Hand-over after the visit to the inspection contractor.

They look after cable tunnels and pump rooms for several utilities. Today people walk in to check joints, pumps and leaks. They want a tracked inspection robot with a camera: the operator stays at the entrance, drives by radio and watches live pictures. They will take 20 a year and look after them in their own workshop.

What they need:
- Access hatches and the lift cage limit it to 700 mm long, 620 mm wide and 650 mm high, aerials included.
- At most 32 kg with its battery, so that two people can lift it.
- It carries a 5 kg instrument on top. The instrument's foot has four M4 holes on 75 x 50 mm.
- Ramps reach 30 degrees. It must climb and turn there with the instrument on, at 0.6 m/s or better on the level.
- An emergency stop on the robot must halt it and hold it on the ramp. The pictures must stay on.
- 1.9 hours at an average draw of 150 W. Their chargers are 24 V, and charging must not mean taking the battery out.
- Control and pictures over 120 m in line of sight.
- The camera must look 150 degrees to either side and 25 degrees up without the robot moving.
- Floors are gritty, with puddles 20 mm deep, and water drips from the roof. They want 35 mm clear under the body. No immersion and no explosive gas.
- Tracks wear out. The workshop must be able to change one with hand tools and leave the drives in place.

They are aiming at about 9,000 euros a robot for parts and assembly. They have no view on how or where the pieces are made.

---

**What the ramp asks of each track**

I size for the limits: 32 kg plus 5 kg is 37 kg, or 363 N. A 30 degree ramp takes 363 × 0.5 = 182 N, so 91 N a track. With 453 mm of track on the ground, tracks 430 mm apart and a grip of 0.8, turning on the spot adds 0.8 × 363 × 453 / (4 × 430) = 76 N. Both together are 167 N a track. For bumps I let one wheel catch twice the whole weight, about 730 N.

Below, y runs rearward and z up from the ground, in mm.

**Sprocket up out of the water**

A low oval track with its sprocket on the ground is the simplest. Its shaft would lie at z 42, and the 62 mm flange of the bearing housing would hang to z 11, where 35 is wanted. So the track is a trapezoid: two 52 mm road wheels below, the idler at z 139 in front and the sprocket at z 135 behind. The raised front also helps it onto kerbs.

The rear road wheels stand at y 223 to keep the robot from falling over backwards. By my rough sum of the pieces its centre of gravity lies near y 25, z 125. A 5 kg instrument at y 150, centred 400 mm high, brings it to y 43, z 166. If the brakes close while it backs down a ramp, the tracks slide at a grip of 0.8 and the weight bears on the ground at 43 + 0.8 × 166 = y 176. A belt of 54 pitches would put the wheels at y 171, 5 mm short of that. With 55 pitches they stand 47 mm behind it.

One 153 mm middle wheel reaches from the lower run to the upper and carries both, which saves separate return rollers. It is acetal, about half the density of aluminium. HDPE slide rails stand 1 mm above the belt between the road wheels and bear it over an edge.

**Two long gearmotors in a narrow body**

Eight sprocket pockets at 25 mm belt pitch give 200 mm a turn. At 218 rpm that is 0.73 m/s. The belt's cord runs at a radius of 31.8 mm, so 167 N needs 5.3 N m. A bought 24 V, 200 W planetary gearmotor is rated 8.7 N m; after the chain's losses I count on 8 N m at the shaft, and 15 N m at peak.

With brake and encoder it is 209 mm long. Two end to end need 418 mm, and the tub has 298 inside. Widening the robot by the missing 120 mm makes it 676 wide, over the limit. The motors therefore lie one ahead of and below the other, axes 58 mm apart, and each turns its shaft by a 1:1 roller chain. At peak the chain pulls 15 / 0.0253 = 592 N, a sixth of the roughly 3.5 kN this size breaks at. Slots in the tub's sides let the motors shift to tension the chains.

The 0.5 N m spring-applied brake holds 0.5 × 26 = 13 N m at the shaft. The ramp asks for 2.9.

**Belt pull, shaft and tensioner**

Peak torque pulls the belt with 15 / 0.0318 = 471 N. On top of 250 N tension the tight run carries up to 721 N, and the two runs together load the shaft with about 840 N. A sprocket hung outboard of one bearing would bend the tub's 3 mm wall, so a second bearing sits in the outer frame. The 15 mm stainless shaft then sees about 160 MPa beside its keyway, against a yield near 240. As it turns, this bending reverses, so fatigue at the keyway and the circlip grooves is still to be worked out before release.

In reverse the tight run passes round the idler and a spring tensioner would give way. I use an M8 screw with a jam nut. The idler has 15 mm of take-up, and draws back 40 mm to free the belt.

**Frames from flat plate**

Each belt runs between two frames 80 mm apart, bolted up from 5 mm plates and 6 mm rails in 6061. Milled one-piece cheeks would waste most of their plate and work against the price. Flat parts are laser-cut; bearing seats, dowel holes and countersinks are machined afterwards. Free wheels turn on 10 mm stainless axles with two sealed 6000 bearings each. The inner frames bolt with M8 to two cross members that pass through the tub and are welded to it.

**A dry tub under a drained shell**

Sealing the whole body would trap the heat of computer and radios and rely on long seams in the shell. Besides the head I seal only the tub, which holds battery, motors, driver and contactor. It is 3 mm 5052, bent and welded. Its foam gaskets are squeezed from 3 to 2 mm, set by spacers. Above the deck two fans blow filtered air, a cover keeps drips off the boards, and water drains out at nose and tail.

At 20 a year moulds would weigh on every robot, so the shell, nose and head are sintered nylon, painted. The shell is longer than our powder bed and is bonded from two pieces. The 5 kg instrument bolts to a 3 mm roof cover with blind nuts. Its front holes are at y 125; the turning head sweeps to about y 98.

**Turning and tilting the camera**

A stepper drives the head through 17 and 85 teeth, 5:1, for 0.3 N m rated. If the head weighs 1.2 kg, as I estimate, and its centre lies 20 mm off the axis, a 30 degree ramp asks for 1.2 × 9.81 × 0.5 × 0.02 = 0.12 N m plus seal friction. Two 6805 bearings carry the hollow spindle. A slip ring keeps its three leads from twisting. A micro servo tilts the 25 g camera behind a fixed window, so the tilt needs no outside seal.

**Power, stop and leads**

24 V × 15 Ah is 360 Wh. Using 80 % of it at 150 W gives 1.9 hours. The charge socket sits behind a hatch in the nose. A 24 V charger made for another kind of battery could set a lithium-ion pack on fire, so a charge controller lies between socket and pack. It takes 20 to 32 V and gives the pack's seven cells 29.4 V and at most 4 A. It is potted against drips and bolts to the deck behind the socket, where its 6 W of heat stay out of the tub. The stop button opens the contactor and lets the brakes close, while the boards and video stay powered. Motor leads stay inside the tub; leads from the tub to the boards pass the deck in three cable glands. Commands and video use separate bands, with one 280 mm aerial each on the rear shoulders.

**Building it and changing a belt**

The tub is welded first. Shafts, motors and chains go in, then inner frames and wheels, battery and deck, electronics, shell and head. Belts, outer frames and fenders go on last, so they also come off first. A belt change undoes four fender screws, ten M6 screws and the tensioner's nuts on that side. The outer bearing stays on its shaft.

**Check against the brief**

- Size: met. 622 long with the idler fully forward, 556 wide, 572 high.
- Mass: the budget was 25 kg, but my sum of the pieces is about 28.9. Under 32, to be weighed.
- Payload: the four M4 are as given. The nylon roof that carries them is to be tested with 5 kg.
- Ramp: drive torque met, 5.3 of 8 N m. Grip and tipping to be tested. At a grip of 0.8 a track holds 0.8 × 363 × cos 30° / 2 = 126 N, not 167, so in a turn there one belt slips, and then hardly resists sideways. The other carries 182 − 126 = 56 N and scrubs with up to √(126² − 56²) = 113 N, on average 453 / 4 = 113 mm from the middle. That is 13 N m, against (126 − 56) × 0.43 / 2 = 15 N m that turn the robot. At a grip of 0.74 nothing is left over, where the shorter track would manage down to 0.7, so turning on the ramp is to be tested too, with the instrument on. Wet grit may well grip less: if the belts don't reach more than 0.74 on such a ramp, their rubber or cleats must change. Nose up, an instrument centred 400 mm high falls 150 + 400 × tan 30° − 223 = 158 mm behind the rear wheels' contact. Robot and instrument together stay 47 mm ahead of it, even when the brakes close while it backs down; a higher instrument eats into that.
- Long climbs: the motors have no cooling air, and the driver cuts their current as they warm. To be tested. The driver reports its limit to the control board. When that leaves less than 4 N m at a shaft, where holding the ramp takes 2.9, the board closes both brakes, and it lets them open again only from 6 N m.
- Speed: met, 0.73 m/s.
- Stop and hold: brake torque met, 13 against 2.9 N m, with video on. Grip on the ramp to be tested.
- Running time: 1.9 hours by calculation, to be tested. Charging in place: met with a 24 V charger that gives 5.2 A, which the controller draws at most. One of theirs is to be tried, as some give nothing until they sense a battery.
- Radio over 120 m: to be tested.
- View: travel met, 170 degrees each way and 30 up. Whether the window's ring clips the picture at full tilt, or the instrument blocks it to the rear, is to be tested. With the head 150 degrees to the right, the line of sight crosses the instrument's front right hole 43 mm above the roof cover. An instrument as wide as its foot and taller than that hides part of the picture, so I must ask the buyer for its outline, and raise the head or move the holes if it does.
- Clearance: met, 44 mm under the hull. The frames beside the belts hang to 17 mm.
- Puddles: standing water met, the lowest bearings start at z 25. Splashes and dripping water to be tested.
- Grit: the wheels' bearings are sealed and the fans' air is filtered. How fast it wears belts, sprockets and slide rails is to be tested.
- Belt change: hand tools only, drives in place. I estimate just 4 mm of spare belt with the idler drawn back, so it is to be tried.
- Price: not costed, so the 9,000 euros aren't shown; parts and assembly must be priced before release. Sintered covers, flat-plate frames, and catalogue gearmotors, chains and bearings serve it.

Swapping the battery means taking off the lower nose and a four-screw door. I accept that because charging needs neither.

design.py (build123d, millimetres) builds the pieces and their assembly, and ends with product, the parts list, where each made piece names the folder of its shop programs. Part 1 of 5:

FILE: design.py
"""Tracked inspection robot. z is up, the nose points to -y, the robot's own left is +x."""
import math
from collections import defaultdict
from functools import cache

from build123d import *


# ---- Tracks. Places along the side are (y, z).
TRACK_X = 215
BELT_W, CARCASS, CLEAT_H, CLEAT_W, CLEATS = 75, 4, 8, 8, 36
LUG_PITCH, LUGS, LUG_W, LUG_R, LUG_H = 25, 55, 30, 5, 7
WHEEL_D, WHEEL_W, GROOVE_W, GROOVE_DEEP, WHEEL_BORE, WHEEL_WAIST = 52, 64, 32, 8, 22, 30
IDLER, FRONT_ROAD, REAR_ROAD, MIDDLE, DRIVE = (-272, 139), (-230, 38), (223, 38), (-26, 88.5), (255, 135)
MIDDLE_D, MIDDLE_W, MIDDLE_HUB = 153, 46, 42
MIDDLE_HOLES, MIDDLE_HOLE_D, MIDDLE_HOLE_PCD, MIDDLE_DISH, MIDDLE_WEB = 5, 32, 84, 124, 10
TEETH, POCKET_R, RIM_PCD = 8, 5.5, 33
SPROCKET_D = round(TEETH * LUG_PITCH / math.pi - CARCASS, 1)
RIM_W = (WHEEL_W - GROOVE_W) / 2
AXLE_D, SLEEVE_D, SLEEVE_BORE, SPACER_D = 10, 14, 10.2, 12
SLEEVE_COLLAR, SLEEVE_COLLAR_AT = WHEEL_BORE - 0.4, (5, 8)  # two collars keep the sleeve in line until its axle is in
BEARINGS = {"6000": (10, 15.1, 26, 8), "6002": (15, 20.4, 32, 9), "6805": (25, 28.8, 37, 7), "6901": (12, 15.8, 24, 6)}  # bore, inner ring, outside, width
PRESS, PRESS_PLASTIC, END_PLAY = 0.01, 0.09, 0.1  # a bearing's seat is so much under its outer ring, and so much deeper

# ---- Track frames: plates next to the belt, rails and links outside them
FRAME_GAP, PLATE_T, RAIL_T = 80, 5, 6
RAIL_Z, FOOT_Z, SEAM_Y = 144, 42, -167
LINK_BOLT, FOOT_BOLT, SPLICE_BOLT, MID_BOLT, REAR_BOLT = (-252, 102), (-185, FOOT_Z), (-149, FOOT_Z), (100, RAIL_Z), (212, RAIL_Z)
BLOCK_BOLTS = [(-143, RAIL_Z), (-128, RAIL_Z)]
FRONT_LINK_BOLTS, LOWER_RAIL_BOLTS, TOP_RAIL_BOLTS = [LINK_BOLT, FRONT_ROAD, FOOT_BOLT], [SPLICE_BOLT, REAR_ROAD], [*BLOCK_BOLTS, MID_BOLT, REAR_BOLT]
SLIDE_EARS, HOLE_PITCH, HOLE_ROWS = (-72, 8, 88, 168), 12, (30, 40)  # four squares of holes in each lower rail; the lower row holds the slide rail
SLIDE_SCREWS, SPARE_HOLES = ([(y + k * HOLE_PITCH / 2, z) for y in SLIDE_EARS for k in (-1, 1)] for z in HOLE_ROWS)
SPARE_HOLE, FRONT_LINK_HOLES, REAR_LINK_HOLES, LOWER_RAIL_HOLES = 4.5, [(-270, 150), (-253, 90), (-241, 90)], [(218, 80), (238, 80)], [(-132, 34), (-12, 46)]
SLIDE_Y, SLIDE_Z, SLIDE_T, SLIDE_RAMP, EAR_W, EAR_TOP = (-204, 193), (13, 25.5), 20, (18, 7), 24, 38  # slide rails, 1 above the belt on each side of its lugs
FITTED_HOLE = 6.1  # sets the two spacers that line the outer top rail up with the drive shaft
TRAVEL, SLOT_W, SLOT_WEB = 40, 8.3, 6  # tensioner; drawn right back, it lets the belt's lugs pass over the wheels' rims
TAKE_UP = 15  # ahead of a new belt's place; it takes up 21 of belt, 1.5 %, for tolerance, stretch and wear
AXLE_FLATS, AXLE_FLAT_L = 8, 5  # the idler's axle bears on the slot with these
SPANNER_WINDOW = ((-170, -152), (107, 153))  # for the tensioner's nuts
YOKE_W, YOKE_H, YOKE_ARM, YOKE_NOSE, YOKE_REACH, YOKE_BASE = 78.4, 20, 6, 11, 30, 14
YOKE_SCREW_X = (YOKE_W - YOKE_ARM) / 2  # a set screw keeps the axle in the yoke, with its flats in line with the slots
BLOCK_Y, BLOCK_Z, ROD_HOLE, ROD_L = (-151, -121), (127, 152), 8.5, 120
NUT_H, THIN_NUT_H, WASHER_T = 6.8, 4, 1.6  # M8: ISO 4032, ISO 4035 and ISO 7089

# ---- Tub and deck
TUB_X, TUB_T, TUB_BEND = 152, 3, 4
TUB_FRONT, TUB_FLOOR, TUB_TOP = -138, 50, 177
TUB_LINE = [(TUB_FRONT, TUB_TOP), (TUB_FRONT, TUB_FLOOR), (215, TUB_FLOOR), (292, 118), (292, 152), (267, TUB_TOP)]
RIM_T, RIM_WIDTH, DECK_T = 6, 20, 2
GASKET_T, GASKET_GAP, GASKET_STOP_D = 3, 2, 8  # a spacer at each screw lets the foam be squeezed by a third
DECK_Z = TUB_TOP + RIM_T + GASKET_GAP
DECK_TOP = DECK_Z + DECK_T
DECK_SCREWS = [(s * 142, y) for s in (1, -1) for y in (-128, -35, 75, 170, 257)] + [(s * 48, y) for s in (1, -1) for y in (-128, 257)]
CROSS_Y, CROSS_W, CROSS_H, CROSS_PITCH = (-85, 60), 36, 15, 22
CROSS_THREAD, DOWEL_HOLE, DOWEL_DEPTH = (17, 22), 6 - 2 * PRESS, 16
CROSS_SLOT_X, CROSS_SLOT_W, CROSS_SLOT_R = (34, 134), 20, 8
CROSS_X = TRACK_X - FRAME_GAP / 2 - PLATE_T - RAIL_T
CROSS_BOLTS = [(y + k * CROSS_PITCH / 2, RAIL_Z) for y in CROSS_Y for k in (-1, 1)]
BATTERY, BATTERY_Z = (150, 200, 66), 65
BATTERY_RAIL_X, BATTERY_RAIL_Y, BATTERY_RAIL_L, RAIL_SCREW_OUT = 78, (-100, 25), 175, 4
BATTERY_STOP, BATTERY_STOP_X, BATTERY_STOP_PITCH = (30, 20, 25), 52, 16  # two blocks end the battery's way, so that its plug bears no load
BATTERY_STOP_Y = TUB_FRONT + BATTERY[1] + BATTERY_STOP[1] / 2
BATTERY_KEY_X, BATTERY_KEY_W, BATTERY_KEY_DEEP = 54, 8, 4  # a tooth in the door's opening and a groove in the pack let it in one way only
PLUG_NOSE, PLUG_Z, PLUG_PINS = (36, 9, 18), 82, (-8, 8)
DOOR_W, DOOR_Z, DOOR_T = 196, (58, 141), 5
DOOR_SCREWS = [(s * 88, z) for s in (1, -1) for z in (76, 124)]
BELLY_X, BELLY_Y, BELLY_LAP, BELLY_T = 128, (98, 186), 20, 2  # opening under the motors
BELLY_SCREWS = [(s * 138, y) for s in (1, -1) for y in (88, 142, 196)] + [(s * 46, y) for s in (1, -1) for y in (88, 196)]
SERVICE_Y, SERVICE_Z, CHARGE_X, DATA_X = -170, 183, 28, -28  # the sockets stand in the middle of the hatch's opening
SERVICE_UNITS = {"Charge socket": (CHARGE_X, 16), "Data socket": (DATA_X, 12)}  # x and thread
SERVICE_X, SERVICE_FOOT, SERVICE_T, SERVICE_HEIGHT = 60, 22, 2, (158, 198)
SERVICE_SCREWS = [(s * 73, 166) for s in (1, -1)]
PACK_FUSES, PACK_FUSE_Y, PACK_FUSE_Z = {"Fuse holder": -30, "Charge fuse holder": -2}, 77, 121  # x of each, right above the battery's socket; they are changed through the door, with the pack out
FUSE_BRACKET_X, FUSE_BRACKET_FRONT, FUSE_BRACKET_FOOT, FUSE_BRACKET_T, FUSE_THREAD = (-44, 32), 63, 107, 2, 16
CROSS_TIES = [(s * 24, k * 9) for s in (1, -1) for k in (1, -1)]  # holes in a cross member, for the fuses' bracket and for cable ties
TUB_VENT, VENT_THREAD, DRAIN_AT, DRAIN_HOLE = (100, 163), 12, (0, 172), 12  # the vent is sheltered by the lower nose; the belly plate is the lowest place
FLOOR_UNITS = {"driver": (118, -78, 0, 76), "contactor": (-118, -78, 0, 56), "socket": (0, 73, 50, 0)}  # middle (x, y) and pitch of the two screws
GROMMETS = {"A": (104, -42), "C": (104, 206), "D": (-104, 206)}  # each in a gland that stands on the deck
GLAND_THREAD, GLAND_HEX, GLAND_H, GLAND_WAY, GLAND_BORE = 20, 25, 27, 13, 16
GROMMET_D, GROMMET_Z = 17.2, (13, 24)  # free diameter, and height above the deck
CABLE_WAYS = {"driver": ("A", 0, 3.8, 3), "charge plus": ("A", 3.8, 0, 2.5), "charge minus": ("A", -3.8, 0, 2.5), "coil": ("A", 0, -3.8, 3),
              "return": ("C", 0, 3.8, 3), "left brake": ("C", -3.8, 0, 3), "right brake": ("C", 0, -3.8, 3), "right encoder": ("C", 3.6, 0, 3.5),
              "battery": ("D", 0, -3, 4.5), "left encoder": ("D", 0, 3.5, 3.5)}  # grommet, place in it, diameter

# ---- Drives
SHAFT_D, SHAFT_X, SHAFT_COLLAR = 15, (115, 269), 19
HOUSING_X, HOUSING_D, HOUSING_FLANGE, HOUSING_PCD = (136, 174), 40, 62, 52
SHAFT_BEARING_X, SHAFT_COLLAR_L, HOUSING_BORE, SEAL = 140, 8, 24, (15, 26, 7)  # this bearing holds the shaft endwise; the one in the outer top rail floats
OUTRIGGER = BEARINGS["6901"]
JOURNAL_D, OUTRIGGER_SEAT = OUTRIGGER[0] + PRESS, OUTRIGGER[2] + 0.01  # k5 under the ring that turns against the load, H7 round the one that stands
SHAFT_KEYS = [(117.5, 14), (202.5, 25)]  # start and length
CHAIN_X, CHAIN_PITCH, CHAIN_ROLLER, CHAIN_TEETH, CHAIN_HUB = 130, 6.35, 3.3, 25, 14
MOTORS = {1: (52, 0), -1: (66, 20)}  # side: links of the chain, and how far it slopes down
MOTOR_X, MOTOR_D, MOTOR_PILOT, MOTOR_PCD = 107, 52, 26, 40
GEARBOX_L, MOTOR_L, BRAKE_L, ENCODER_L = 65, 108, 20, 16
POSTS, POST_SLOT = [(-38, 14), (-38, -14), (43, 0)], 4  # along and across the chain, from the motor's axis

# ---- Shell
WALL, EDGE_R, THROAT_R, BLEND_R = 3, 9, 12, 3.5  # the nose blends into the louvres' facets, and into ledges and cheeks
HULL_X, BODY_X, NOSE_X, BODY_REAR = 163, 160, 108, 232
CHEEK_Y, CHEEK_KNEE, CHEEK_FOOT, LEDGE_Z = -179, 128, (-154, 46), 220
SEAM_Z, NOSE_END, SPLIT_Y, ROOF_Z, COLLAR_Z = 216, -122, 142, 334, 335
NOSE_LINE = [(-163, 84), (-190, 122), (-228, 268), (-150, 307), (-72, ROOF_Z)]
NOSE_RADII = (30, 30, 150, 120)
LOUVRE_LINE = ((NOSE_X, -117), (BODY_X, -43))
LOUVRE_W, LOUVRE_H, LOUVRE_Z, LOUVRE_RISE, SLATS, SLAT_H, SLAT_DEEP = 79, 60, 271, 8, 4, 7, 6
FILTER_T, LOUVRE_FIT, SKIRT_T, WELL_T = 10, 0.3, 1.4, 2.4  # each louvre holds its filter in a skirt, and clips into a well of the shell from outside
CLIP_Y, CLIP_W, CLIP_ROOT, CLIP_SLIT, CLIP_BARB, CLIP_CATCH = (-14.2, 15.8), 6, 4.5, 0.8, 0.6, 13  # two arms at each end of the skirt, between the slats
STILE_W = 3.5  # the louvre's two ends, which carry slats and arms
FAN_PITCH, FAN_BORE, FAN_SEAT, GUARD_PITCH, GUARD_W = 50, 57, (62, 6), 10, 1.5
WELL_DEEP = SLAT_DEEP + FILTER_T
FAN_DEPTH = WELL_DEEP + FAN_SEAT[1]
FRONT_SHOULDER = [(BODY_X, -56, 317), (BODY_X, 44, 327), (80, -56, 333)]
REAR_SHOULDER = [(BODY_X, 70, 299), (BODY_X, 200, 281), (104, 105, ROOF_Z)]
TAIL_SLOPE = [(0, 208, ROOF_Z), (0, BODY_REAR, 295), (100, BODY_REAR, 295)]
GRILLE_CORNERS, GRILLE_T, GRILLE_HOLE, GRILLE_PITCH = [(123, 36), (92, 198), (151, 154), (152, 90)], 1, 4, 7
ANTENNA_AT, ANTENNA_LEAN, ANTENNA_L = (139, 186, 298), 14, 280
SHELL_LUG, SHELL_LEG, LUG_T, LEG_W = (90, 240), (142, 166), 5, 13  # two lugs on the deck behind (x, y), two legs on the tub's front (x, z)
WEEP_X, WEEP_W, WEEP_H = 120, 12, 3  # rain that comes through the grilles runs out at the tail
NOSE_WEEP = (110, -144, 6)  # x, y and diameter; nose down, it runs off the deck's front and out here
CHEEK_SEAM_Z, SEAM_W = 130, 0.6
LAP_L, LAP_T, LAP_ROOT = 12, 2.4, 10  # the tail's four laps
ROOF_LAP_GAP, FLANK_LAP_GAP = 0.1, 0.8  # the roof's laps set the halves flush; the flanks' leave room for the widths of two prints
SURROUND, RECESS, RECESS_DEEP, REBATE = (68, 123, -143, 10, 10), (57, 151, -168, 2, 7), 5, 1.5  # half width, z of the lower end, y of the upper end, lower and upper corners
LAMPS_X, LAMP_Y, LAMP_Z, LAMP_D, LAMP_BOSS, LAMP_BAND = (-45, -15, 15, 45), -215.5, 252, 8, 7.5, (106, 16)
HATCH_T, STRIKER_D, STRIKER_T = 4, 10, 4.5
CATCH_DEEP = RECESS_DEEP + HATCH_T + STRIKER_T
HINGE_UP, HINGE_DEEP, CATCH_Z, HANDLE_Z, HANDLE_PITCH = 4.8, 8.5, 206, 184, 90  # hinge and catch
STRIP_W, STRIP_H, STRIP_Z, TRIM_T = 214, 22, 71, 1.5
BAND_Y, BAND_T, BAND_CREASE, BAND_TOP, BAND_EDGE = (-176, 203), 3, 205, SEAM_Z + 2, 1
KNOB_AT, KNOB_D, NOSE_SCREW_AT, NOSE_SCREW_SEAT = (127, 168), 27, (141, 70), 19
COVER_W, COVER_Y, COVER_T = 112, (84, 200), 3
COVER_Z = ROOF_Z + GASKET_GAP
COVER_SCREWS = [(s * 46, y) for s in (1, -1) for y in (94, 190)]
ROOF_OPENING, COAMING = (50, 102, 182), (3, 11)  # half width, front and rear; the shell's three plugs are reached through it
PAYLOAD_Y, PAYLOAD_PITCH = 150, (75, 50)  # four M4, behind the sweep of the head
PAYLOAD_NUTS = [(s * PAYLOAD_PITCH[0] / 2, PAYLOAD_Y + k * PAYLOAD_PITCH[1] / 2) for s in (1, -1) for k in (1, -1)]
FENDER_X, FENDER_T, FENDER_BEND = 278, 3, 15
FENDER_SCREWS = [(253, -205), (253, -90), (238, 25), (196, 200)]  # flush and painted; the fender comes off for a belt change

# ---- Electronics under the shell
TRAY_SIZE, TRAY_Y, TRAY_T, BUFFER_H, STANDOFF_H = (264, 102), 131, 2, 15, 10
BUFFERS = [(s * 122, y) for s in (1, -1) for y in (91, 151)]
TRAY_Z = DECK_TOP + BUFFER_H
BOARD_T, BOARD_EDGE = 1.6, 4
POWER_BOARD, CONTROL_BOARD, COMPUTER = (70, 80, 94), (-14, 76, 94), (-85, 56, 85)  # x of the middle, width, length
COMPUTER_HOLES = [(s * 24.5, y) for s in (1, -1) for y in (-39, 19)]  # 58 x 49
RADIO_AT, RADIO_PITCH = (113, 24), 66
CHARGER_AT = (CHARGE_X, -88)  # the charge controller, on the deck behind the charge socket
CHARGER_SCREWS = [(CHARGE_X + k * RADIO_PITCH / 2, CHARGER_AT[1]) for k in (1, -1)]
CANOPY_X, CANOPY_Y, CANOPY_TOP, CANOPY_T, CANOPY_FOOT_T, CANOPY_RIM = 116, (76, 192), 270, 2, 3, 5  # the boards' cover
SHELL_SOCKET, COUPLERS = (0, 125), {s: (s * 30, 155) for s in (1, -1)}  # on it, under the roof's opening
PANEL_W, PANEL_H, PANEL_Y, PANEL_FOOT, PANEL_T = 150, 80, 227.5, 28, 2
PANEL_SCREWS = [(s * 62, 209) for s in (1, -1)]
PANEL_Z, STOP_X, SWITCH_X, FUSE_X = 234, 38, -12, -48
POWER_PLUGS = {"contactor": (-24, -40), "head lamp": (-12, -40), "video radio": (-2, -40), "shell": (11, -40), "command radio": (25, -40),
               "supply": (-22, 40), "stop": (-7, 40), "left brake": (10, 40), "right brake": (24, 40), "link": (-34, -15), "computer": (-34, 21)}
CONTROL_PLUGS = {"servo": (-21, -40), "home": (-8, -40), "stepper": (7, -40), "driver": (22, -40), "left encoder": (-18, 40), "right encoder": (10, 40), "link": (32, -15), "radio": (32, 9), "computer": (-32, -15)}

# ---- Pan unit
PAN_Y, COLLAR_D, COLLAR_T, COLLAR_PCD, ROOF_HOLE = -10, 160, 6, 78, 64
BRACKET_X, BRACKET_FOOT, BRACKET_TOP, BRACKET_Y, BRACKET_T = 62, 24, 303, (-58, 66), 3
BRACKET_SCREWS = [(s * 77, y) for s in (1, -1) for y in (-44, 52)]
PAN_HOUSING_D, PAN_FLANGE, PAN_PCD, PAN_Z = 44, 62, 53, (281, 307)
SPINDLE_D, SPINDLE_BORE, SPINDLE_HEAD, SPINDLE_PCD, SPINDLE_TOP, SPINDLE_PILOT = 25, 16, 54, 45, 346, 24
MODULE, GEAR_TEETH, PINION_TEETH, GEAR_Z, GEAR_W, GEAR_BORE, BACKLASH = 1, 85, 17, 314, 8, 30, 0.1
PINION_Y = PAN_Y + MODULE * (GEAR_TEETH + PINION_TEETH) / 2
PINION_Z, PINION_HUB, STEPPER_PITCH, HOME_R = 305, 8, 23, 36
STOP_PIN_R, STOP_PIN_D, STOP_SCREW_R = 36, 5, 40  # pin and screw head meet at 172 degrees each way
SPINDLE_WAYS, SPINDLE_LEAD = 4.5, 2.5  # circle of the head's three leads, and their diameter
SLIP_BODY, SLIP_FLANGE, SLIP_ROTOR, SLIP_PCD = (22, 26), (44.5, 2.4), (7.8, 9), 35  # diameter and length of each, as on a 22 mm capsule slip ring
SLIP_PLATE_T, SLIP_POST_L, SLIP_BUSH_BORE, SLIP_WAYS = 3, 30, 7.3, 8
SLIP_Z = BRACKET_TOP - BRACKET_T - SLIP_POST_L

# ---- Head
HEAD_W, HEAD_H, HEAD_Z, HEAD_Y, HEAD_WALL = 133, 70, 382, (-93, 80), 2.5
HEAD_CUT = [(-50, 340), (-42, 358), (-22, 374), (-14, 396), (90, 396), (90, 340)]
CHANNEL_W, CHANNEL_Y, CHANNEL_DEEP = 48, -72, 0.8  # along the hood's top
LENS_X, RING_D, RING_BORE, RING_SPIGOT, LAMP_X, WINDOW_D, WINDOW_T = -35, 54, 39, 46, 34, 42, 2
FACE_Y, FACE_T = -92, 4
TILT_Y, SERVO_X, SERVO_EARS, CAMERA_PITCH = -73, -1.2, (-8.6, 19.2), 18
HOOD_SCREWS = [(s * 20, 406) for s in (1, -1)]
FACE_RIM, FACE_LEDGE = 3.4, 2  # the faceplate is bedded on a ledge all round
BASE_FRONT, BASE_TOP, BASE_CORNER, BASE_LIP = -80, 399, 8, 358
NECK_Y, NECK_T, CORD_Y, CORD_D, CORD_GROOVE = (-55.5, -46), 4.5, -51.2, 4, (5.2, 2.3)  # the base's neck seals in the hood with a sponge cord; its groove's width and depth
HEAD_OPENING, HEAD_VENT_Y = 60, 48  # in the base's roof, under the hood: the way to screws and plugs, and the vent
LAMP_LOOP = (10, 50)  # x and y where the lamp's lead turns in a slack loop, so that the hood comes off before the lamp is unplugged

PITCH = {2: 0.4, 2.5: 0.45, 3: 0.5, 4: 0.7, 5: 0.8, 6: 1, 8: 1.25}
CLEAR = {2: 2.4, 2.5: 2.9, 3: 3.4, 4: 4.5, 5: 5.5, 6: 6.6, 8: 9}  # clearance holes
CLINCH = {3: (4.2, 6.3, 1.5), 4: (5.4, 7.9, 2), 6: (8.7, 11, 4)}  # shank, body, height
EDGE_BREAK = 0.3  # milled on the long and thin plates that a hand meets; the small ones are tumbled, and all are drawn square
INSERT_L, BLIND_THREAD = {3: 5, 4: 8}, 9
X, Y, Z = Vector(1, 0, 0), Vector(0, 1, 0), Vector(0, 0, 1)
ON_FLOOR = (Align.CENTER, Align.CENTER, Align.MIN)


# ================================================================ helpers
def frame(origin, z_dir, x_dir=None):
    """A plane at origin whose normal is z_dir."""
    z_dir = Vector(z_dir).normalized()
    return Plane(Vector(origin), x_dir or (Y if abs(z_dir.X) > 0.9 else X - z_dir * z_dir.X), z_dir)


def around(diameter, count, start=45):
    """Points on a bolt circle."""
    return [(diameter / 2 * math.cos(a), diameter / 2 * math.sin(a)) for a in (math.radians(start + 360 * k / count) for k in range(count))]


def square(pitch):
    """Four points on a square."""
    return around(pitch * math.sqrt(2), 4)


def rounded(corners):
    """A face through corners (x, y) or (x, y, radius)."""
    face = Face(Wire.make_polygon([c[:2] for c in corners]))
    for c in corners:
        if len(c) > 2 and c[2]:
            face = face.fillet_2d(c[2], [face.vertices().sort_by_distance((*c[:2], 0))[0]])
    return face if face.normal_at().Z > 0 else -face


def prism(corners, plane, start, end):
    """The rounded outline on that plane, from start to end along its normal."""
    return Solid.extrude(plane.offset(start) * rounded(corners), plane.z_dir * (end - start))


def oblong(xs, ys, radius):
    """The corners of a rounded rectangle between two values on each axis."""
    return [(xs[0], ys[0], radius), (xs[1], ys[0], radius), (xs[1], ys[1], radius), (xs[0], ys[1], radius)]


def block(xs, ys, zs):
    """A box between two values on each axis."""
    (x0, x1), (y0, y1), (z0, z1) = sorted(xs), sorted(ys), sorted(zs)
    return Solid.make_box(x1 - x0, y1 - y0, z1 - z0, Plane((x0, y0, z0)))


def rod(origin, way, diameter, length):
    return Solid.make_cylinder(diameter / 2, length, frame(origin, way))


def turn(section):
    """Revolves the half section (diameter, z) about z."""
    return Solid.revolve(Face(Wire.make_polygon([(d / 2, 0, z) for d, z in section])), 360, Axis.Z)


def sink(origin, way, size, depth):
    """Clearance hole with a 90 degree countersink for an ISO 10642 head; way points into the work."""
    head, hole = 2.24 * size, CLEAR[size]
    return frame(origin, way).location * turn([(0, -1), (head, -1), (head, 0), (hole, (head - hole) / 2), (hole, depth), (0, depth)])


def tapped(origin, way, size, thread, depth):
    """Blind tapped hole: the thread at its major diameter, then the tap drill and its point."""
    core = size - PITCH[size]
    return frame(origin, way).location * turn([(0, 0), (size, 0), (size, thread), (core, thread), (core, depth), (0, depth + 0.3 * core)])


def cut(*tools):
    add(list(tools), mode=Mode.SUBTRACT)


def holes(diameter, points):
    """Round holes in the open sketch."""
    add([Pos(*p) * Face(Wire.make_circle(diameter / 2)) for p in points], mode=Mode.SUBTRACT)


def inward(line, distance):
    """The open polyline moved to its left."""
    points = [Vector(p) for p in line]
    normals = [Z.cross(b - a).normalized() for a, b in zip(points, points[1:])]
    pairs = zip([normals[0], *normals], [*normals, normals[-1]])
    return [tuple(p + (m + n) * (distance / (1 + m.dot(n))))[:2] for p, (m, n) in zip(points, pairs)]


def bent(line, thickness, radius):
    """Section of a bent sheet that lies to the left of the polyline."""
    points = [Vector(p) for p in line]
    left = [(b - a).cross(c - b).Z > 0 for a, b, c in zip(points, points[1:], points[2:])]
    near = [0, *(radius + thickness * turns for turns in left), 0]
    far = [0, *(radius + thickness * (not turns) for turns in left), 0]
    return [(*p, r) for p, r in zip(line, near)] + [(*p, r) for p, r in zip(inward(line, thickness), far)][::-1]


def facet(points):
    """The plane through three points, looking up."""
    a, b, c = (Vector(p) for p in points)
    normal = (b - a).cross(c - a)
    return frame(a, normal if normal.Z > 0 else -normal)


def below(solid, plane, inset=0):
    return solid.split(plane.offset(-inset), Keep.BOTTOM)


# ================================================================ shell
def slope(a, b):
    """The plane of the nose between two points (y, z) of its side line: x across, y up along it, z outward."""
    up = Vector(0, b[0] - a[0], b[1] - a[1]).normalized()
    return Plane((0, *a), X, X.cross(up))


def on_slope(plane, z, x=0, deep=0):
    """The plane moved along itself to height z, across to x and down by deep."""
    return Plane(plane.origin + plane.y_dir * ((z - plane.origin.Z) / plane.y_dir.Z) + X * x - plane.z_dir * deep, X, plane.z_dir)


FACE, BROW, CHIN = slope(*NOSE_LINE[1:3]), slope(*NOSE_LINE[2:4]), slope(CHEEK_FOOT, (CHEEK_Y, CHEEK_KNEE))
LOUVRE_WAY = (Vector(LOUVRE_LINE[1]) - Vector(LOUVRE_LINE[0])).normalized()
LOUVRE_MIDDLE = (Vector(LOUVRE_LINE[0]) + Vector(LOUVRE_LINE[1])) / 2 + Z * LOUVRE_Z
HINGE = on_slope(FACE, RECESS[1]).from_local_coords((0, HINGE_UP, -HINGE_DEEP))


def flip(vector, side):
    return Vector(side * Vector(vector).X, Vector(vector).Y, Vector(vector).Z)


def louvre_plane(side):
    normal = flip(LOUVRE_WAY.cross(Z), side)
    return Plane(flip(LOUVRE_MIDDLE, side), Z.cross(normal), normal)


def louvre_outline(side, grow, radius):
    """A parallelogram that rises toward the rear."""
    w, h, rise = LOUVRE_W / 2 + grow, LOUVRE_H / 2 + grow, side * LOUVRE_RISE / LOUVRE_W
    return [(x, y + x * rise, r) for x, y, r in oblong((-w, w), (-h, h), radius)]


def louvre_clips(side):
    """Where each arm meets the well's wall: x points into that wall, z out of the facet."""
    return [Plane((end * LOUVRE_W / 2, y + end * side * LOUVRE_RISE / 2, 0), X * end, Z) for end in (1, -1) for y in CLIP_Y]


def shoulder(points, side):
    return facet([flip(p, side) for p in points])


def antenna_plane(side):
    return frame(flip(ANTENNA_AT, side), Z.rotate(Axis.X, -ANTENNA_LEAN))


def grille_plane(side):
    """The rear shoulder, with its origin at the first corner of the grille and y along its upper edge."""
    plane = shoulder(REAR_SHOULDER, side)
    a, b = (plane.intersect(Axis((side * x, y, 0), Z)) for x, y in GRILLE_CORNERS[:2])
    return Plane(a, (b - a).cross(plane.z_dir), plane.z_dir)


def grille_outline(side, grow=0):
    plane = grille_plane(side)
    corners = [tuple(plane.to_local_coords(plane.intersect(Axis((side * x, y, 0), Z))))[:2] for x, y in GRILLE_CORNERS]
    return [(*p, 3) for p in inward([corners[-1], *corners, corners[0]], side * grow)[1:-1]]


@cache
def side_profile(inset):
    """The side line of nose and roof, across the whole width."""
    line = inward([NOSE_LINE[0], *NOSE_LINE[1:], (BODY_REAR + 20, ROOF_Z)], -inset)
    corners = [(*p, r - inset) for p, r in zip(line[1:-1], NOSE_RADII)]
    return prism([line[0], *corners, line[-1], (line[-1][0], 66 + inset), (NOSE_LINE[0][0] + 17 + inset, 66 + inset)], Plane.YZ, -HULL_X, HULL_X)


@cache
def upper_body(inset):
    """Nose, louvre facets, shoulders and roof: a sharp core, grown so that every edge is rounded."""
    half = inward([(NOSE_X, -240), *LOUVRE_LINE, (BODY_X, BODY_REAR - 1), (0, BODY_REAR - 1)], EDGE_R)[:-1]
    half = [(*p, r) for p, r in zip(half, (0, THROAT_R + EDGE_R, 0, 0))]
    core = (prism(half + [(-x, y, r) for x, y, r in half[::-1]], Plane.XY, 60, ROOF_Z + 10) & side_profile(EDGE_R)).solid()
    for plane in (*(shoulder(p, s) for p in (FRONT_SHOULDER, REAR_SHOULDER) for s in (1, -1)), facet(TAIL_SLOPE)):
        core = below(core, plane, EDGE_R)
    return core.offset_3d([], EDGE_R - inset, kind=Kind.ARC)


def under_ledges(solid, inset=0):
    for plane in (frame((0, CHEEK_Y, LEDGE_Z), (0, -0.16, 1)), *(frame((side * HULL_X, 0, LEDGE_Z + 2), (side * 0.2, 0, 1)) for side in (1, -1))):
        solid = below(solid, plane, inset)
    return solid


def blends():
    """Coves where the upper body rises from the ledges, and the nose from the cheeks."""
    length = (CHEEK_Y, BAND_Y[1])
    body = (upper_body(0).fuse(under_ledges(block((-200, 200), length, (200, 260)))) & block((-200, 200), length, (200, 280))).clean().solid()
    creases = [e for e in body.edges().filter_by_position(Axis.Z, LEDGE_Z, 240) if NOSE_X - 1 < abs(e.center().X) < BODY_X + 1 and all(v.distance_to(upper_body(0)) < 0.01 for v in e.vertices())]
    ledge = body.fillet(BLEND_R, creases) & block((-HULL_X, HULL_X), length, (LEDGE_Z - 1, 240))
    cove = lambda side: [(side * (NOSE_X + dx), CHEEK_Y + dy, r) for dx, dy, r in ((0, 0, BLEND_R), (BLEND_R + 1, 0, 0), (BLEND_R + 1, 1, 0), (-1, 1, 0), (-1, -BLEND_R - 1, 0), (0, -BLEND_R - 1, 0))]
    return [ledge, *[prism(cove(side), Plane.XY, CHEEK_SEAM_Z + SEAM_W + 4, LEDGE_Z) for side in (1, -1)]]


@cache
def skin(inset):
    """The whole body: the upper part on a wider hull with cheeks and ledges. With an inset, the room inside."""
    front = inward([(CHEEK_Y, 250), (CHEEK_Y, CHEEK_KNEE), CHEEK_FOOT, (BODY_REAR, CHEEK_FOOT[1]), (BODY_REAR, 250)], inset)
    x = HULL_X - inset
    hull = (prism(front, Plane.YZ, -x, x) & prism([(x, -200), (x, BODY_REAR - inset, 12 - inset), (-x, BODY_REAR - inset, 12 - inset), (-x, -200)], Plane.XY, 0, 300)).solid()
    plinth = rod((0, PAN_Y, 300), Z, COLLAR_D - 2 * inset, COLLAR_Z - 300 - inset)
    body = upper_body(inset).fuse(under_ledges(hull, inset), plinth).clean().solid()
    return body if inset else body.fuse(*blends()).clean().solid()


def nose_window(window, grow=0):
    """Surround or recess: a rounded window that runs from the face up over the brow, square to both."""
    half, low, high, low_corner, corner = window
    w, r = half + grow, corner + grow
    top = (high - BROW.origin.Y) / BROW.y_dir.Y + grow
    lower = prism([(w, -grow, low_corner + grow), (w, 300), (-w, 300), (-w, -grow, low_corner + grow)], on_slope(FACE, low), -120, 20)
    upper = prism([(w, top, r), (-w, top, r), (-w - 1, top - 30), (-w - 1, -300), (w + 1, -300), (w + 1, top - 30)], BROW, -220, 20)
    return (lower & upper).solid()


def nose_layer(outer, inner):
    return side_profile(outer) - side_profile(inner)


def nose_openings(lip):
    """Rebate and opening for the grey panels."""
    return [nose_window(SURROUND, 0.3) & nose_layer(-2, REBATE), nose_window(RECESS, lip) & nose_layer(-1, 20)]


def roof_opening(grow=0):
    half, front, rear = ROOF_OPENING
    return oblong((-half - grow, half + grow), (front - grow, rear + grow), 8 + grow)


def shell_feet(side):
    """A lug behind the tail, and a leg that reaches down the tub's front, behind the lower nose"""
    (lug_x, lug_y), (leg_x, leg_z) = SHELL_LUG, SHELL_LEG
    inner, outer, front, top, wall = leg_x - LEG_W / 2, leg_x + LEG_W / 2, TUB_FRONT - LUG_T, DECK_TOP + 11, HULL_X - WALL
    lug = prism(oblong((side * lug_x - 8, side * lug_x + 8), (BODY_REAR - WALL, lug_y + 8), 2), Plane.XY, DECK_TOP, DECK_TOP + LUG_T)
    leg = prism([(front, leg_z - 8), (TUB_FRONT - 2, leg_z - 8), (TUB_FRONT, leg_z - 5), (TUB_FRONT, top), (front, top)], Plane.YZ, *sorted((side * inner, side * outer)))
    arm = [(inner, front), (outer, front), (wall - 1, NOSE_END + 1), (wall + 1, NOSE_END + 1), (wall + 1, NOSE_END + 26), (inner, TUB_FRONT + 6)]
    return [lug, leg, prism([(side * x, y) for x, y in arm], Plane.XY, DECK_TOP + 3, top)]


def louvre_well(side):
    """The well behind a louvre, and what is cut from it; its floor carries the fan and guards it"""
    plane, w = louvre_plane(side), FAN_SEAT[0] / 2
    walls = [prism(louvre_outline(side, WELL_T, 3 + WELL_T), plane, -WELL_DEEP - WELL_T, -1), prism(oblong((-w, w), (-w, w), 5), plane, -FAN_DEPTH, -WELL_DEEP)]
    bars = [block((k * GUARD_PITCH - GUARD_W / 2, k * GUARD_PITCH + GUARD_W / 2), (-w, w), (-FAN_DEPTH, 0)) for k in range(-2, 3)]
    air = rod((0, 0, -FAN_DEPTH), Z, FAN_BORE, FAN_SEAT[1]).cut(*bars).solids()
    seats = [rod((x, y, -FAN_DEPTH), Z, 4, FAN_SEAT[1]) for x, y in square(FAN_PITCH)]
    catches = [clip.location * block((-1, CLIP_BARB + 0.4), (-CLIP_W / 2 - 1, CLIP_W / 2 + 1), (-WELL_DEEP, -CLIP_CATCH)) for clip in louvre_clips(side)]
    return walls, [prism(louvre_outline(side, 0, 3), plane, -WELL_DEEP, 3), *[plane.location * room for room in (*air, *seats, *catches)]]


COLLAR_SCREWS = around(COLLAR_PCD, 3, 90)
LUG_SCREWS, LEG_SCREWS = ([(s * x, along) for s in (1, -1)] for x, along in (SHELL_LUG, SHELL_LEG))


@cache
def whole_shell():
    with BuildPart() as shell:
        add(skin(0) - skin(WALL))
        cut(block((-200, 200), (-300, 300), (0, DECK_TOP)), block((-200, 200), (-300, NOSE_END), (0, SEAM_Z + 0.3)), *nose_openings(2.8))
        add(shell_feet(1) + shell_feet(-1))
        cut(*[rod((x, y, DECK_TOP), Z, CLEAR[4], LUG_T) for x, y in LUG_SCREWS], *[rod((x, TUB_FRONT, z), -Y, CLEAR[4], LUG_T) for x, z in LEG_SCREWS])
        add(prism(roof_opening(COAMING[0]), Plane.XY, ROOF_Z - COAMING[1], ROOF_Z - 1))
        for size, seats in ((3, [Vector(x, y + PAN_Y, COLLAR_Z) for x, y in COLLAR_SCREWS]), (4, [Vector(x, y, ROOF_Z) for x, y in COVER_SCREWS])):
            add([rod(seat - Z, -Z, 2 * size + 3, INSERT_L[size] + 2.5) for seat in seats])
            cut(*[rod(seat, -Z, size + 1, INSERT_L[size] + 2) for seat in seats])
        cut(rod((0, PAN_Y, 320), Z, ROOF_HOLE + 0.4, 30))
        cut(prism(roof_opening(), Plane.XY, 320, 340))
        cut(prism([(68, 180), (68, 261, 8), (-68, 261, 8), (-68, 180)], Plane.XZ, -240, -220))  # for the rear panel
        for side in (1, -1):
            cut(block((side * WEEP_X - WEEP_W / 2, side * WEEP_X + WEEP_W / 2), (BODY_REAR - 2 * WALL, BODY_REAR + 1), (0, DECK_TOP + WEEP_H)))
            walls, rooms = louvre_well(side)
            add(walls)
            cut(*rooms)
            cut(prism(grille_outline(side, 0.3), grille_plane(side), -GRILLE_T, 2), prism(grille_outline(side, -4), grille_plane(side), -6, 0))
            seat = antenna_plane(side)
            add(rod(seat.origin, -seat.z_dir, 18, 13))
            cut(rod(seat.origin, seat.z_dir, 17, 20), rod(seat.origin, -seat.z_dir, 6.5, 20), rod(seat.offset(-4).origin, -seat.z_dir, 12, 20))
    return shell.part


def make_shell():
    with BuildPart() as shell:
        add(whole_shell())
        cut(block((-200, 200), (SPLIT_Y, 300), (0, 400)))
    return shell.part


def make_shell_tail():
    """Bonded to the shell with gap-filling two-part polyurethane and filled before painting, as the two are longer than the powder bed"""
    laps = [(block((s * (ROOF_OPENING[0] + COAMING[0] + 0.5), s * 88), (0, 300), (300, 340)), ROOF_LAP_GAP) for s in (1, -1)]
    laps.append((block((-200, 200), (0, 300), (232, 272)), FLANK_LAP_GAP))
    with BuildPart() as tail:
        add(whole_shell())
        cut(block((-200, 200), (-300, SPLIT_Y), (0, 400)))
        for lap, gap in laps:
            for outer, start, end in ((WALL - 1, 0, LAP_ROOT), (WALL + gap, -LAP_L, LAP_ROOT / 2)):
                add((upper_body(outer) - upper_body(WALL + gap + LAP_T)) & (lap & block((-200, 200), (SPLIT_Y + start, SPLIT_Y + end), (0, 400))))
    return tail.part


def strip_outline(grow=0):
    w, h = STRIP_W / 2 + grow, STRIP_H / 2 + grow
    return [(w, h, 3), (-w, h, 3), (-w, -h, 3), (w, -h, 3)]


def make_lower_nose():
    with BuildPart() as nose:
        add(skin(0) - skin(WALL))
        add(block((-200, 200), (-300, NOSE_END - 0.4), (0, SEAM_Z - 0.3)), mode=Mode.INTERSECT)
        cut(block((-200, 200), (-153, 0), (CHEEK_FOOT[1] - 1, DECK_TOP + 0.5)))
        add(block((-TUB_X - 3.5, TUB_X + 3.5), (-154, TUB_FRONT + 6), (CHEEK_FOOT[1], TUB_FLOOR - 0.5)))  # lips round the tub
        for side in (1, -1):
            add([block((side * (TUB_X + 0.5), side * (TUB_X + 3.5)), (-154, TUB_FRONT + 6), (CHEEK_FOOT[1], DECK_Z - 1)),
                 block((side * (TUB_X + 0.5), side * HULL_X), (-156, -153), (CHEEK_FOOT[1] + 8, DECK_Z - 1))])
            for (x, z), size in ((KNOB_AT, 6), (NOSE_SCREW_AT, 4)):
                add(rod((side * x, TUB_FRONT, z), -Y, size + 9, 60) & skin(1))
                cut(rod((side * x, TUB_FRONT, z), -Y, CLEAR[size], 60))
            cut(rod((side * NOSE_SCREW_AT[0], TUB_FRONT - NOSE_SCREW_SEAT, NOSE_SCREW_AT[1]), -Y, 8, 20))
            cut(block((side * (NOSE_X + 0.5), side * (HULL_X + 1)), (CHEEK_Y - 1, CHEEK_Y + SEAM_W), (CHEEK_SEAM_Z, CHEEK_SEAM_Z + SEAM_W)))
        cut(*[rod((side * NOSE_WEEP[0], NOSE_WEEP[1], CHEEK_FOOT[1]), Z, NOSE_WEEP[2], TUB_FLOOR - CHEEK_FOOT[1]) for side in (1, -1)])
        cut(*nose_openings(3.3), prism(strip_outline(0.3), on_slope(CHIN, STRIP_Z), -1, 8))
    return nose.part


def grey_panel():
    """Flange and recess of the grey front, before the seam parts it."""
    flange = nose_window(SURROUND) & nose_layer(-0.4, REBATE)
    tray = nose_window(RECESS, 2.5) & nose_layer(0, RECESS_DEEP + 2.5)
    return flange.solid().fuse(tray.solid()) - (nose_window(RECESS) & nose_layer(-2, RECESS_DEEP))


def make_brow_panel():
    """The four lamps sit in a sunken band."""
    w, h = LAMP_BAND[0] / 2, LAMP_BAND[1] / 2
    band = lambda grow: oblong((-w - grow, w + grow), (LAMP_Z - h - grow, LAMP_Z + h + grow), 3)
    with BuildPart() as panel:
        add(grey_panel())
        add(block((-100, 100), (-300, 0), (SEAM_Z + 0.3, 400)), mode=Mode.INTERSECT)
        add(prism(band(1.5), Plane.XZ, -LAMP_Y - LAMP_BOSS, -LAMP_Y))
        cut(prism(band(0), Plane.XZ, -LAMP_Y, 10 - LAMP_Y), *[rod((x, LAMP_Y, LAMP_Z), Y, LAMP_D + 0.3, LAMP_BOSS) for x in LAMPS_X])
    return panel.part


def make_hatch_surround():
    with BuildPart() as surround:
        add(nose_window(SURROUND) & nose_layer(-0.4, REBATE))
        add(nose_window(RECESS, 3) & nose_layer(0, CATCH_DEEP + 3))
        cut(nose_window(RECESS) & nose_layer(-2, CATCH_DEEP + 5))
        add(prism([(58, -6), (58, 12), (-58, 12), (-58, -6)], on_slope(FACE, CATCH_Z), -CATCH_DEEP - 5, -CATCH_DEEP))  # bar for the magnet
        add(block((-100, 100), (-300, 0), (0, SEAM_Z - 0.3)), mode=Mode.INTERSECT)
        cut(rod(on_slope(FACE, CATCH_Z, deep=CATCH_DEEP).origin, -FACE.z_dir, 6.1, 3), rod(HINGE - X * 62, X, 3.1, 124))
    return surround.part


def make_hatch():
    with BuildPart() as hatch:
        w, foot = RECESS[0] - 0.6, on_slope(FACE, RECESS[1])
        half = [(w - 1.6, HINGE_UP), (w - 1.6, 17), (w, 19), (w, 80)]  # eased where it swings past the corners
        add(prism(half + [(-x, y) for x, y in half[::-1]], foot, -RECESS_DEEP - HATCH_T, -RECESS_DEEP))
        add(rod(HINGE - X * w, X, 2 * (HINGE_DEEP - RECESS_DEEP), 2 * w))
        add(block((-100, 100), (-300, 0), (0, SEAM_Z - 0.6)), mode=Mode.INTERSECT)
        cut(*[rod(HINGE + X * s * 60, -X * s, 3.4, 26) for s in (1, -1)])
        cut(rod(on_slope(FACE, CATCH_Z).origin, -FACE.z_dir, CLEAR[3], 12))
        cut(*[rod(on_slope(FACE, HANDLE_Z, s * HANDLE_PITCH / 2).origin, -FACE.z_dir, CLEAR[4], 12) for s in (1, -1)])
    return hatch.part


STRIKER_SECTION = [(3, 0), (STRIKER_D, 0), (STRIKER_D, STRIKER_T - 0.3), (STRIKER_D - 0.6, STRIKER_T), (3, STRIKER_T)]


def make_striker():
    """Magnetic stainless steel, for the hatch's magnet"""
    with BuildPart() as striker:
        add(turn(STRIKER_SECTION))
    return striker.part


def make_handle():
    with BuildPart() as handle:
        with BuildSketch():
            add(rounded([(55, -10, 3), (55, 10, 3), (36, 10, 2), (28, 0, 3), (-28, 0, 3), (-36, 10, 2), (-55, 10, 3), (-55, -10, 3)]))
        extrude(amount=13)
        fillet(handle.edges().group_by(Axis.Z)[-1], 1.5)
        cut(prism([(32, -1), (26, 6, 3), (-26, 6, 3), (-32, -1)], Plane.XZ, -12, 12))  # finger room
        cut(*[rod((s * HANDLE_PITCH / 2, 0, 0), Z, 5, 10) for s in (1, -1)])
    return handle.part


def make_nose_strip():
    with BuildPart() as strip:
        add(prism(strip_outline(), Plane.XY, 0, TRIM_T))
    return strip.part


def side_band(side):
    """Bevelled above its crease."""
    (front, rear), foot = BAND_Y, DECK_TOP + 0.5
    section = [(0, foot), (BAND_T, foot), (BAND_T, BAND_CREASE), (BAND_EDGE, BAND_TOP), (0, BAND_TOP)]
    with BuildPart() as band:
        add(prism([(front, foot, 1), (rear - 10, foot, 2), (rear, BAND_TOP, 2), (front + 6, BAND_TOP, 2), (front, BAND_TOP - 10, 2)], Plane.YZ, -BAND_T, BAND_T))
        add(prism([(side * x, z) for x, z in section], Plane.XZ, -rear - 1, 1 - front), mode=Mode.INTERSECT)
    return band.part


def make_left_side_band():
    return side_band(1)


def make_right_side_band():
    return side_band(-1)


def louvre(side):
    """Four slats on a skirt. Its barbs lead in at 25 degrees and let go at 45, so that a pull of about 40 N on a slat brings it out with its filter."""
    w, h, pitch = LOUVRE_W / 2, LOUVRE_H / 2, LOUVRE_H / SLATS
    along = Vector(1, side * LOUVRE_RISE / LOUVRE_W, 0) * (w - LOUVRE_FIT - 0.1)
    barb = [(-LOUVRE_FIT, LOUVRE_FIT - CLIP_CATCH), (CLIP_BARB, -CLIP_CATCH - CLIP_BARB), (CLIP_BARB, 2 - WELL_DEEP), (-LOUVRE_FIT, -WELL_DEEP)]
    with BuildPart() as part:
        add(prism(louvre_outline(side, -LOUVRE_FIT, 3), Plane.XY, -WELL_DEEP, -1.5) - prism(louvre_outline(side, -LOUVRE_FIT - SKIRT_T, 1.6), Plane.XY, -WELL_DEEP, 0))
        add(prism(louvre_outline(side, -LOUVRE_FIT, 3), Plane.XY, -CLIP_ROOT, -1.5) - block((STILE_W - w, w - STILE_W), (-LOUVRE_H, LOUVRE_H), (-WELL_DEEP, 0)))
        for k in range(SLATS):
            y = -h + (k + 0.3) * pitch
            slat = rounded([(y, -0.3, 0.8), (y + 3, -0.3), (y + SLAT_H, 1.5 - SLAT_DEEP), (y + SLAT_H, -SLAT_DEEP), (y + 4, -SLAT_DEEP), (y, -2.5)])
            add(Solid.extrude(Pos(-along) * (Plane.YZ * slat), along * 2))
        for clip in louvre_clips(side):
            cut(*[clip.location * block((-3, 0), (s * CLIP_W / 2, s * (CLIP_W / 2 + CLIP_SLIT)), (-WELL_DEEP, -CLIP_ROOT)) for s in (1, -1)])
            add(clip.location * prism(barb, Plane.XZ, -CLIP_W / 2, CLIP_W / 2))
    return part.part


def make_left_louvre():
    return louvre(1)


def make_right_louvre():
    return louvre(-1)


def make_fan_filter():
    """Open-cell foam, cut 0.3 over the louvre's skirt, which grips it; the right one is the left one turned over"""
    with BuildPart() as mat:
        add(prism(louvre_outline(1, -SKIRT_T, 2), Plane.XY, 0, FILTER_T))
    return mat.part


def make_grille():
    """Holes on a 60 degree grid; the right one is the left one turned over."""
    with BuildPart() as grille:
        with BuildSketch():
            add(rounded(grille_outline(1)))
            field = rounded(grille_outline(1, -5))
            grid = [((i + j % 2 / 2) * GRILLE_PITCH, j * GRILLE_PITCH * math.sin(math.pi / 3)) for i in range(15) for j in range(30)]
            holes(GRILLE_HOLE, [p for p in grid if field.is_inside((*p, 0))])
        extrude(amount=GRILLE_T)
    return grille.part


COVER_OUTLINE = oblong((-COVER_W / 2, COVER_W / 2), COVER_Y, 12)


def make_roof_cover():
    """Also the payload's plate."""
    with BuildPart() as cover:
        add(flat(COVER_OUTLINE, COVER_T, CLINCH[4][0], PAYLOAD_NUTS))
        cut(*[sink((x, y, COVER_T), -Z, 4, COVER_T) for x, y in COVER_SCREWS])
    return cover.part


def make_roof_gasket():
    return gasket(COVER_OUTLINE, COVER_SCREWS, roof_opening())


COLLAR_BORE, V_RING_SEAT, V_RING_W = SPINDLE_HEAD + 3, SPINDLE_HEAD + 15, 7  # V-ring 55 A, as fitted
V_RING_Z = SPINDLE_TOP - V_RING_W - COLLAR_Z
COLLAR_SECTION = [(COLLAR_BORE + 1, -WALL), (ROOF_HOLE - 1, -WALL), (ROOF_HOLE, -WALL + 0.5), (ROOF_HOLE, 0), (COLLAR_D, 0), (COLLAR_D, 2), (COLLAR_D - 36, COLLAR_T),
                  (V_RING_SEAT, COLLAR_T), (V_RING_SEAT, V_RING_Z), (COLLAR_BORE + 1, V_RING_Z), (COLLAR_BORE, V_RING_Z - 0.5), (COLLAR_BORE, -WALL + 0.5)]


def make_collar():
    with BuildPart() as collar:
        add(turn(COLLAR_SECTION))
        cut(*[sink((x, y, COLLAR_T), -Z, 3, COLLAR_T) for x, y in COLLAR_SCREWS])
    return collar.part

# ================================================================ fenders
FENDER_LINE = [(150, DECK_TOP + FENDER_T), (FENDER_X, DECK_TOP + FENDER_T), (FENDER_X, 100)]
FENDER_END = (-227, 24)  # where the bend starts and ends along y
BEND_X, BEND_Z = FENDER_X - FENDER_T - FENDER_BEND, DECK_TOP - FENDER_BEND


def fender(side):
    top = [(246, FENDER_END[0], 2), (BEND_X, FENDER_END[0]), (BEND_X, FENDER_END[1]), (221, 70, 10), (209, 208, 10), (194, 234, 4), (181, 234, 2), (195, 58, 6), (246, -18, 10)]
    skirt = [(FENDER_END[0], BEND_Z), (FENDER_END[0], 114, 10), (-182, 114, 20), (-112, 137, 60), (FENDER_END[1], 134, 8), (FENDER_END[1], BEND_Z)]
    with BuildPart() as part:
        add([prism(top, Plane.XY, DECK_TOP, DECK_TOP + FENDER_T), prism(skirt, Plane.YZ, FENDER_X - FENDER_T, FENDER_X)])
        add(prism(bent(FENDER_LINE[::-1], FENDER_T, FENDER_BEND), Plane.XZ, -FENDER_END[1], -FENDER_END[0]) & block((BEND_X, 300), (-300, 300), (BEND_Z, 300)))
        cut(*[sink((x, y, DECK_TOP + FENDER_T), -Z, 3, FENDER_T) for x, y in FENDER_SCREWS])
        if side < 0:
            mirror(about=Plane.YZ, mode=Mode.REPLACE)
    return part.part


def make_left_fender():
    return fender(1)


def make_right_fender():
    return fender(-1)


def floor_screws(unit):
    x, y, dx, dy = FLOOR_UNITS[unit]
    return [(x + k * dx / 2, y + k * dy / 2) for k in (1, -1)]


def radio_screws(side):
    return [(side * RADIO_AT[0], RADIO_AT[1] + k * RADIO_PITCH / 2) for k in (1, -1)]


DECK_NUTS = {4: BRACKET_SCREWS + BUFFERS + PANEL_SCREWS + LUG_SCREWS + radio_screws(1) + radio_screws(-1) + CHARGER_SCREWS, 3: [(s * x, y) for s in (1, -1) for x, y in FENDER_SCREWS]}


def make_deck():
    """Lid of the tub; its wings cover the tracks and carry the fenders."""
    half = [(HULL_X + 3, TUB_FRONT, 2), (HULL_X + 3, -200, 4), (BEND_X, FENDER_END[0], 3), (BEND_X, FENDER_END[1] - 4, 3), (218, 69, 10), (206, 207, 10), (192, 232, 4), (TUB_X, 232, 4), (TUB_X, TUB_LINE[-1][0], 6)]
    with BuildPart() as deck:
        with BuildSketch():
            add(rounded(half + [(-x, y, r) for x, y, r in half[::-1]]))
            holes(CLEAR[4], DECK_SCREWS)
            for size, points in DECK_NUTS.items():
                holes(CLINCH[size][0], points)
            holes(GLAND_THREAD + 0.3, GROMMETS.values())
        extrude(amount=DECK_T)
    return deck.part


# ================================================================ head
def head_body(inset, front, rear):
    """The head's stadium section from y = front to y = rear."""
    w, r = (HEAD_W - HEAD_H) / 2, HEAD_H / 2 - inset
    with BuildSketch(Plane.XZ, mode=Mode.PRIVATE) as section:
        SlotCenterToCenter(2 * w, 2 * r)
    return Solid.extrude(Pos(0, front, HEAD_Z) * section.sketch.face(), Y * (rear - front))


def head_cut(shift=0):
    return prism([(y + shift, z - shift, r) for (y, z), r in zip(HEAD_CUT, (0, 25, 25, 5, 0, 0))], Plane.YZ, -80, 80)


BASE_INSET = HEAD_WALL + 0.5
CAP_Y = HEAD_Y[1] - 10


def base_section(inset, y):
    """The stadium with a level roof, which the hood's bosses pass over."""
    deeper = inset - BASE_INSET
    with BuildSketch(mode=Mode.PRIVATE) as section:
        SlotCenterToCenter(HEAD_W - HEAD_H, HEAD_H - 2 * inset)
        split(bisect_by=Plane.XZ.offset(HEAD_Z + deeper - BASE_TOP), keep=Keep.TOP)
        fillet(section.vertices().group_by(Axis.Y)[-1], BASE_CORNER - deeper)
    return Pos(0, y, HEAD_Z) * (Plane.XZ * section.sketch.face())


def base_body(inset, front, rear):
    return Solid.extrude(base_section(inset, front), Y * (rear - front))


def make_head_hood():
    """With its faceplate it is a cup that closes over the base's neck; behind that it is only a roof against sun and rain."""
    seat = FACE_Y + FACE_T
    with BuildPart() as hood:
        add(head_body(0, HEAD_Y[0], HEAD_Y[1] - 4))
        fillet(hood.edges().group_by(Axis.Y)[0] + hood.edges().group_by(Axis.Y)[-1], 1.5)
        cut(head_body(FACE_RIM, HEAD_Y[0], seat), head_body(FACE_RIM + FACE_LEDGE, seat, seat + FACE_LEDGE), head_body(HEAD_WALL, seat + FACE_LEDGE, NECK_Y[0]))
        cut(base_body(HEAD_WALL, *NECK_Y), head_body(HEAD_WALL, NECK_Y[1], HEAD_Y[1]), head_cut())
        cut(Solid.make_loft([base_section(HEAD_WALL + deep, NECK_Y[1] + y).outer_wire() for deep, y in ((0.2, -2.5), (-1, 0), (0.2, 12))], True))  # leads the cord in
        for x, z in HOOD_SCREWS:
            add(prism([(x - 4.5, z - 4.5, 4), (x + 4.5, z - 4.5, 4), (x + 4.5, z + 9.5), (x - 4.5, z + 9.5)], Plane.XZ, -CAP_Y, 12 - CAP_Y))
            cut(rod((x, CAP_Y, z), -Y, 4, 8))
        w, top = CHANNEL_W / 2, HEAD_Z + HEAD_H / 2
        cut(prism(oblong((-w, w), (CHANNEL_Y, HEAD_Y[1] + 10), 6), Plane.XY, top - CHANNEL_DEEP, top + 1))
    return hood.part


def make_head_base():
    """A closed box from its neck to the rear cap; ahead of the neck a shelf carries servo and cradle. What gets in under the hood runs off its roof and sides."""
    floor, room, (width, deep) = HEAD_Z - HEAD_H / 2 + BASE_INSET, BASE_INSET + HEAD_WALL, CORD_GROOVE
    cap, groove = head_body(BASE_INSET, CAP_Y, HEAD_Y[1]), (CORD_Y - width / 2, CORD_Y + width / 2)
    with BuildPart() as base:
        add(base_body(BASE_INSET, BASE_FRONT, CAP_Y))
        cut(base_body(room, BASE_FRONT, NECK_Y[0]), base_body(BASE_INSET + NECK_T, *NECK_Y), base_body(room, NECK_Y[1], CAP_Y))
        cut(block((-80, 80), (-100, NECK_Y[0]), (BASE_LIP, 430)), base_body(0, *groove) - base_body(BASE_INSET + deep, *groove))
        add(cap.fillet(6, cap.edges().group_by(Axis.Y)[-1]) - head_body(21, CAP_Y, HEAD_Y[1] - 3))
        add(head_body(BASE_INSET, TILT_Y - 5, TILT_Y + 5) & block((-70, LENS_X - 21), (-100, 0), (340, HEAD_Z + 6)))  # post for the tilt pin
        add(head_body(BASE_INSET, TILT_Y - 5, TILT_Y + 5) - head_body(room, -100, 0) & block((-70, 0), (-100, 0), (340, HEAD_Z)))
        add(block((SERVO_X - 10, SERVO_X - 2.5), (TILT_Y - 5, TILT_Y + 14), (floor + 1, HEAD_Z + 13)))  # servo wall
        cut(block((-20, 20), (BASE_FRONT, TILT_Y + 6.4), (HEAD_Z - 17, HEAD_Z + 6.4)), rod((-70, TILT_Y, HEAD_Z), X, 4.1, 16))
        cut(*[rod((SERVO_X, TILT_Y, HEAD_Z - z), -X, 1.7, 11) for z in SERVO_EARS])
        add(rod((0, PAN_Y, SPINDLE_TOP), Z, SPINDLE_HEAD + 10, 8))
        cut(rod((0, PAN_Y, SPINDLE_TOP), Z, SPINDLE_PILOT + 0.4, 10), *[rod((x, y + PAN_Y, SPINDLE_TOP), Z, CLEAR[3], 10) for x, y in around(SPINDLE_PCD, 4)])
        cut(rod((0, PAN_Y, BASE_TOP), -Z, HEAD_OPENING, HEAD_WALL), rod((0, HEAD_VENT_Y, BASE_TOP), -Z, VENT_THREAD + 0.3, HEAD_WALL))
        for x, z in HOOD_SCREWS:
            cut(rod((x, CAP_Y, z), Y, CLEAR[3], 12), rod((x, CAP_Y + 5, z), Y, 6.5, 12))
    return base.part


def head_inset(side):
    with BuildPart() as inset:
        add(head_body(0.6, -30, CAP_Y - 2) - head_body(BASE_INSET, -40, 90))
        add(head_cut(0.6), mode=Mode.INTERSECT)
        add(block((side * 40, side * 80), (-40, 90), (374, 400)), mode=Mode.INTERSECT)
    return inset.part


def make_left_head_inset():
    return head_inset(1)


def make_right_head_inset():
    return head_inset(-1)


def make_faceplate():
    with BuildPart() as plate:
        add(head_body(FACE_RIM + 0.3, FACE_Y, FACE_Y + FACE_T))
        cut(rod((LENS_X, FACE_Y, HEAD_Z), Y, RING_SPIGOT + 0.4, FACE_T))
        cut(rod((LAMP_X, FACE_Y, HEAD_Z), Y, WINDOW_D + 0.4, WINDOW_T), rod((LAMP_X, FACE_Y, HEAD_Z), Y, 32.4, FACE_T))
    return plate.part


RING_SECTION = [(WINDOW_D + 0.3, -FACE_T), (RING_SPIGOT - 0.8, -FACE_T), (RING_SPIGOT, 0.4 - FACE_T), (RING_SPIGOT, 0), (RING_D, 0), (RING_D, 3), (RING_D - 2, 4),
                (RING_BORE + 2, 4), (RING_BORE, 3), (RING_BORE, 1.5), (WINDOW_D + 0.3, 1.5)]


def make_lens_ring():
    with BuildPart() as ring:
        add(turn(RING_SECTION))
    return ring.part
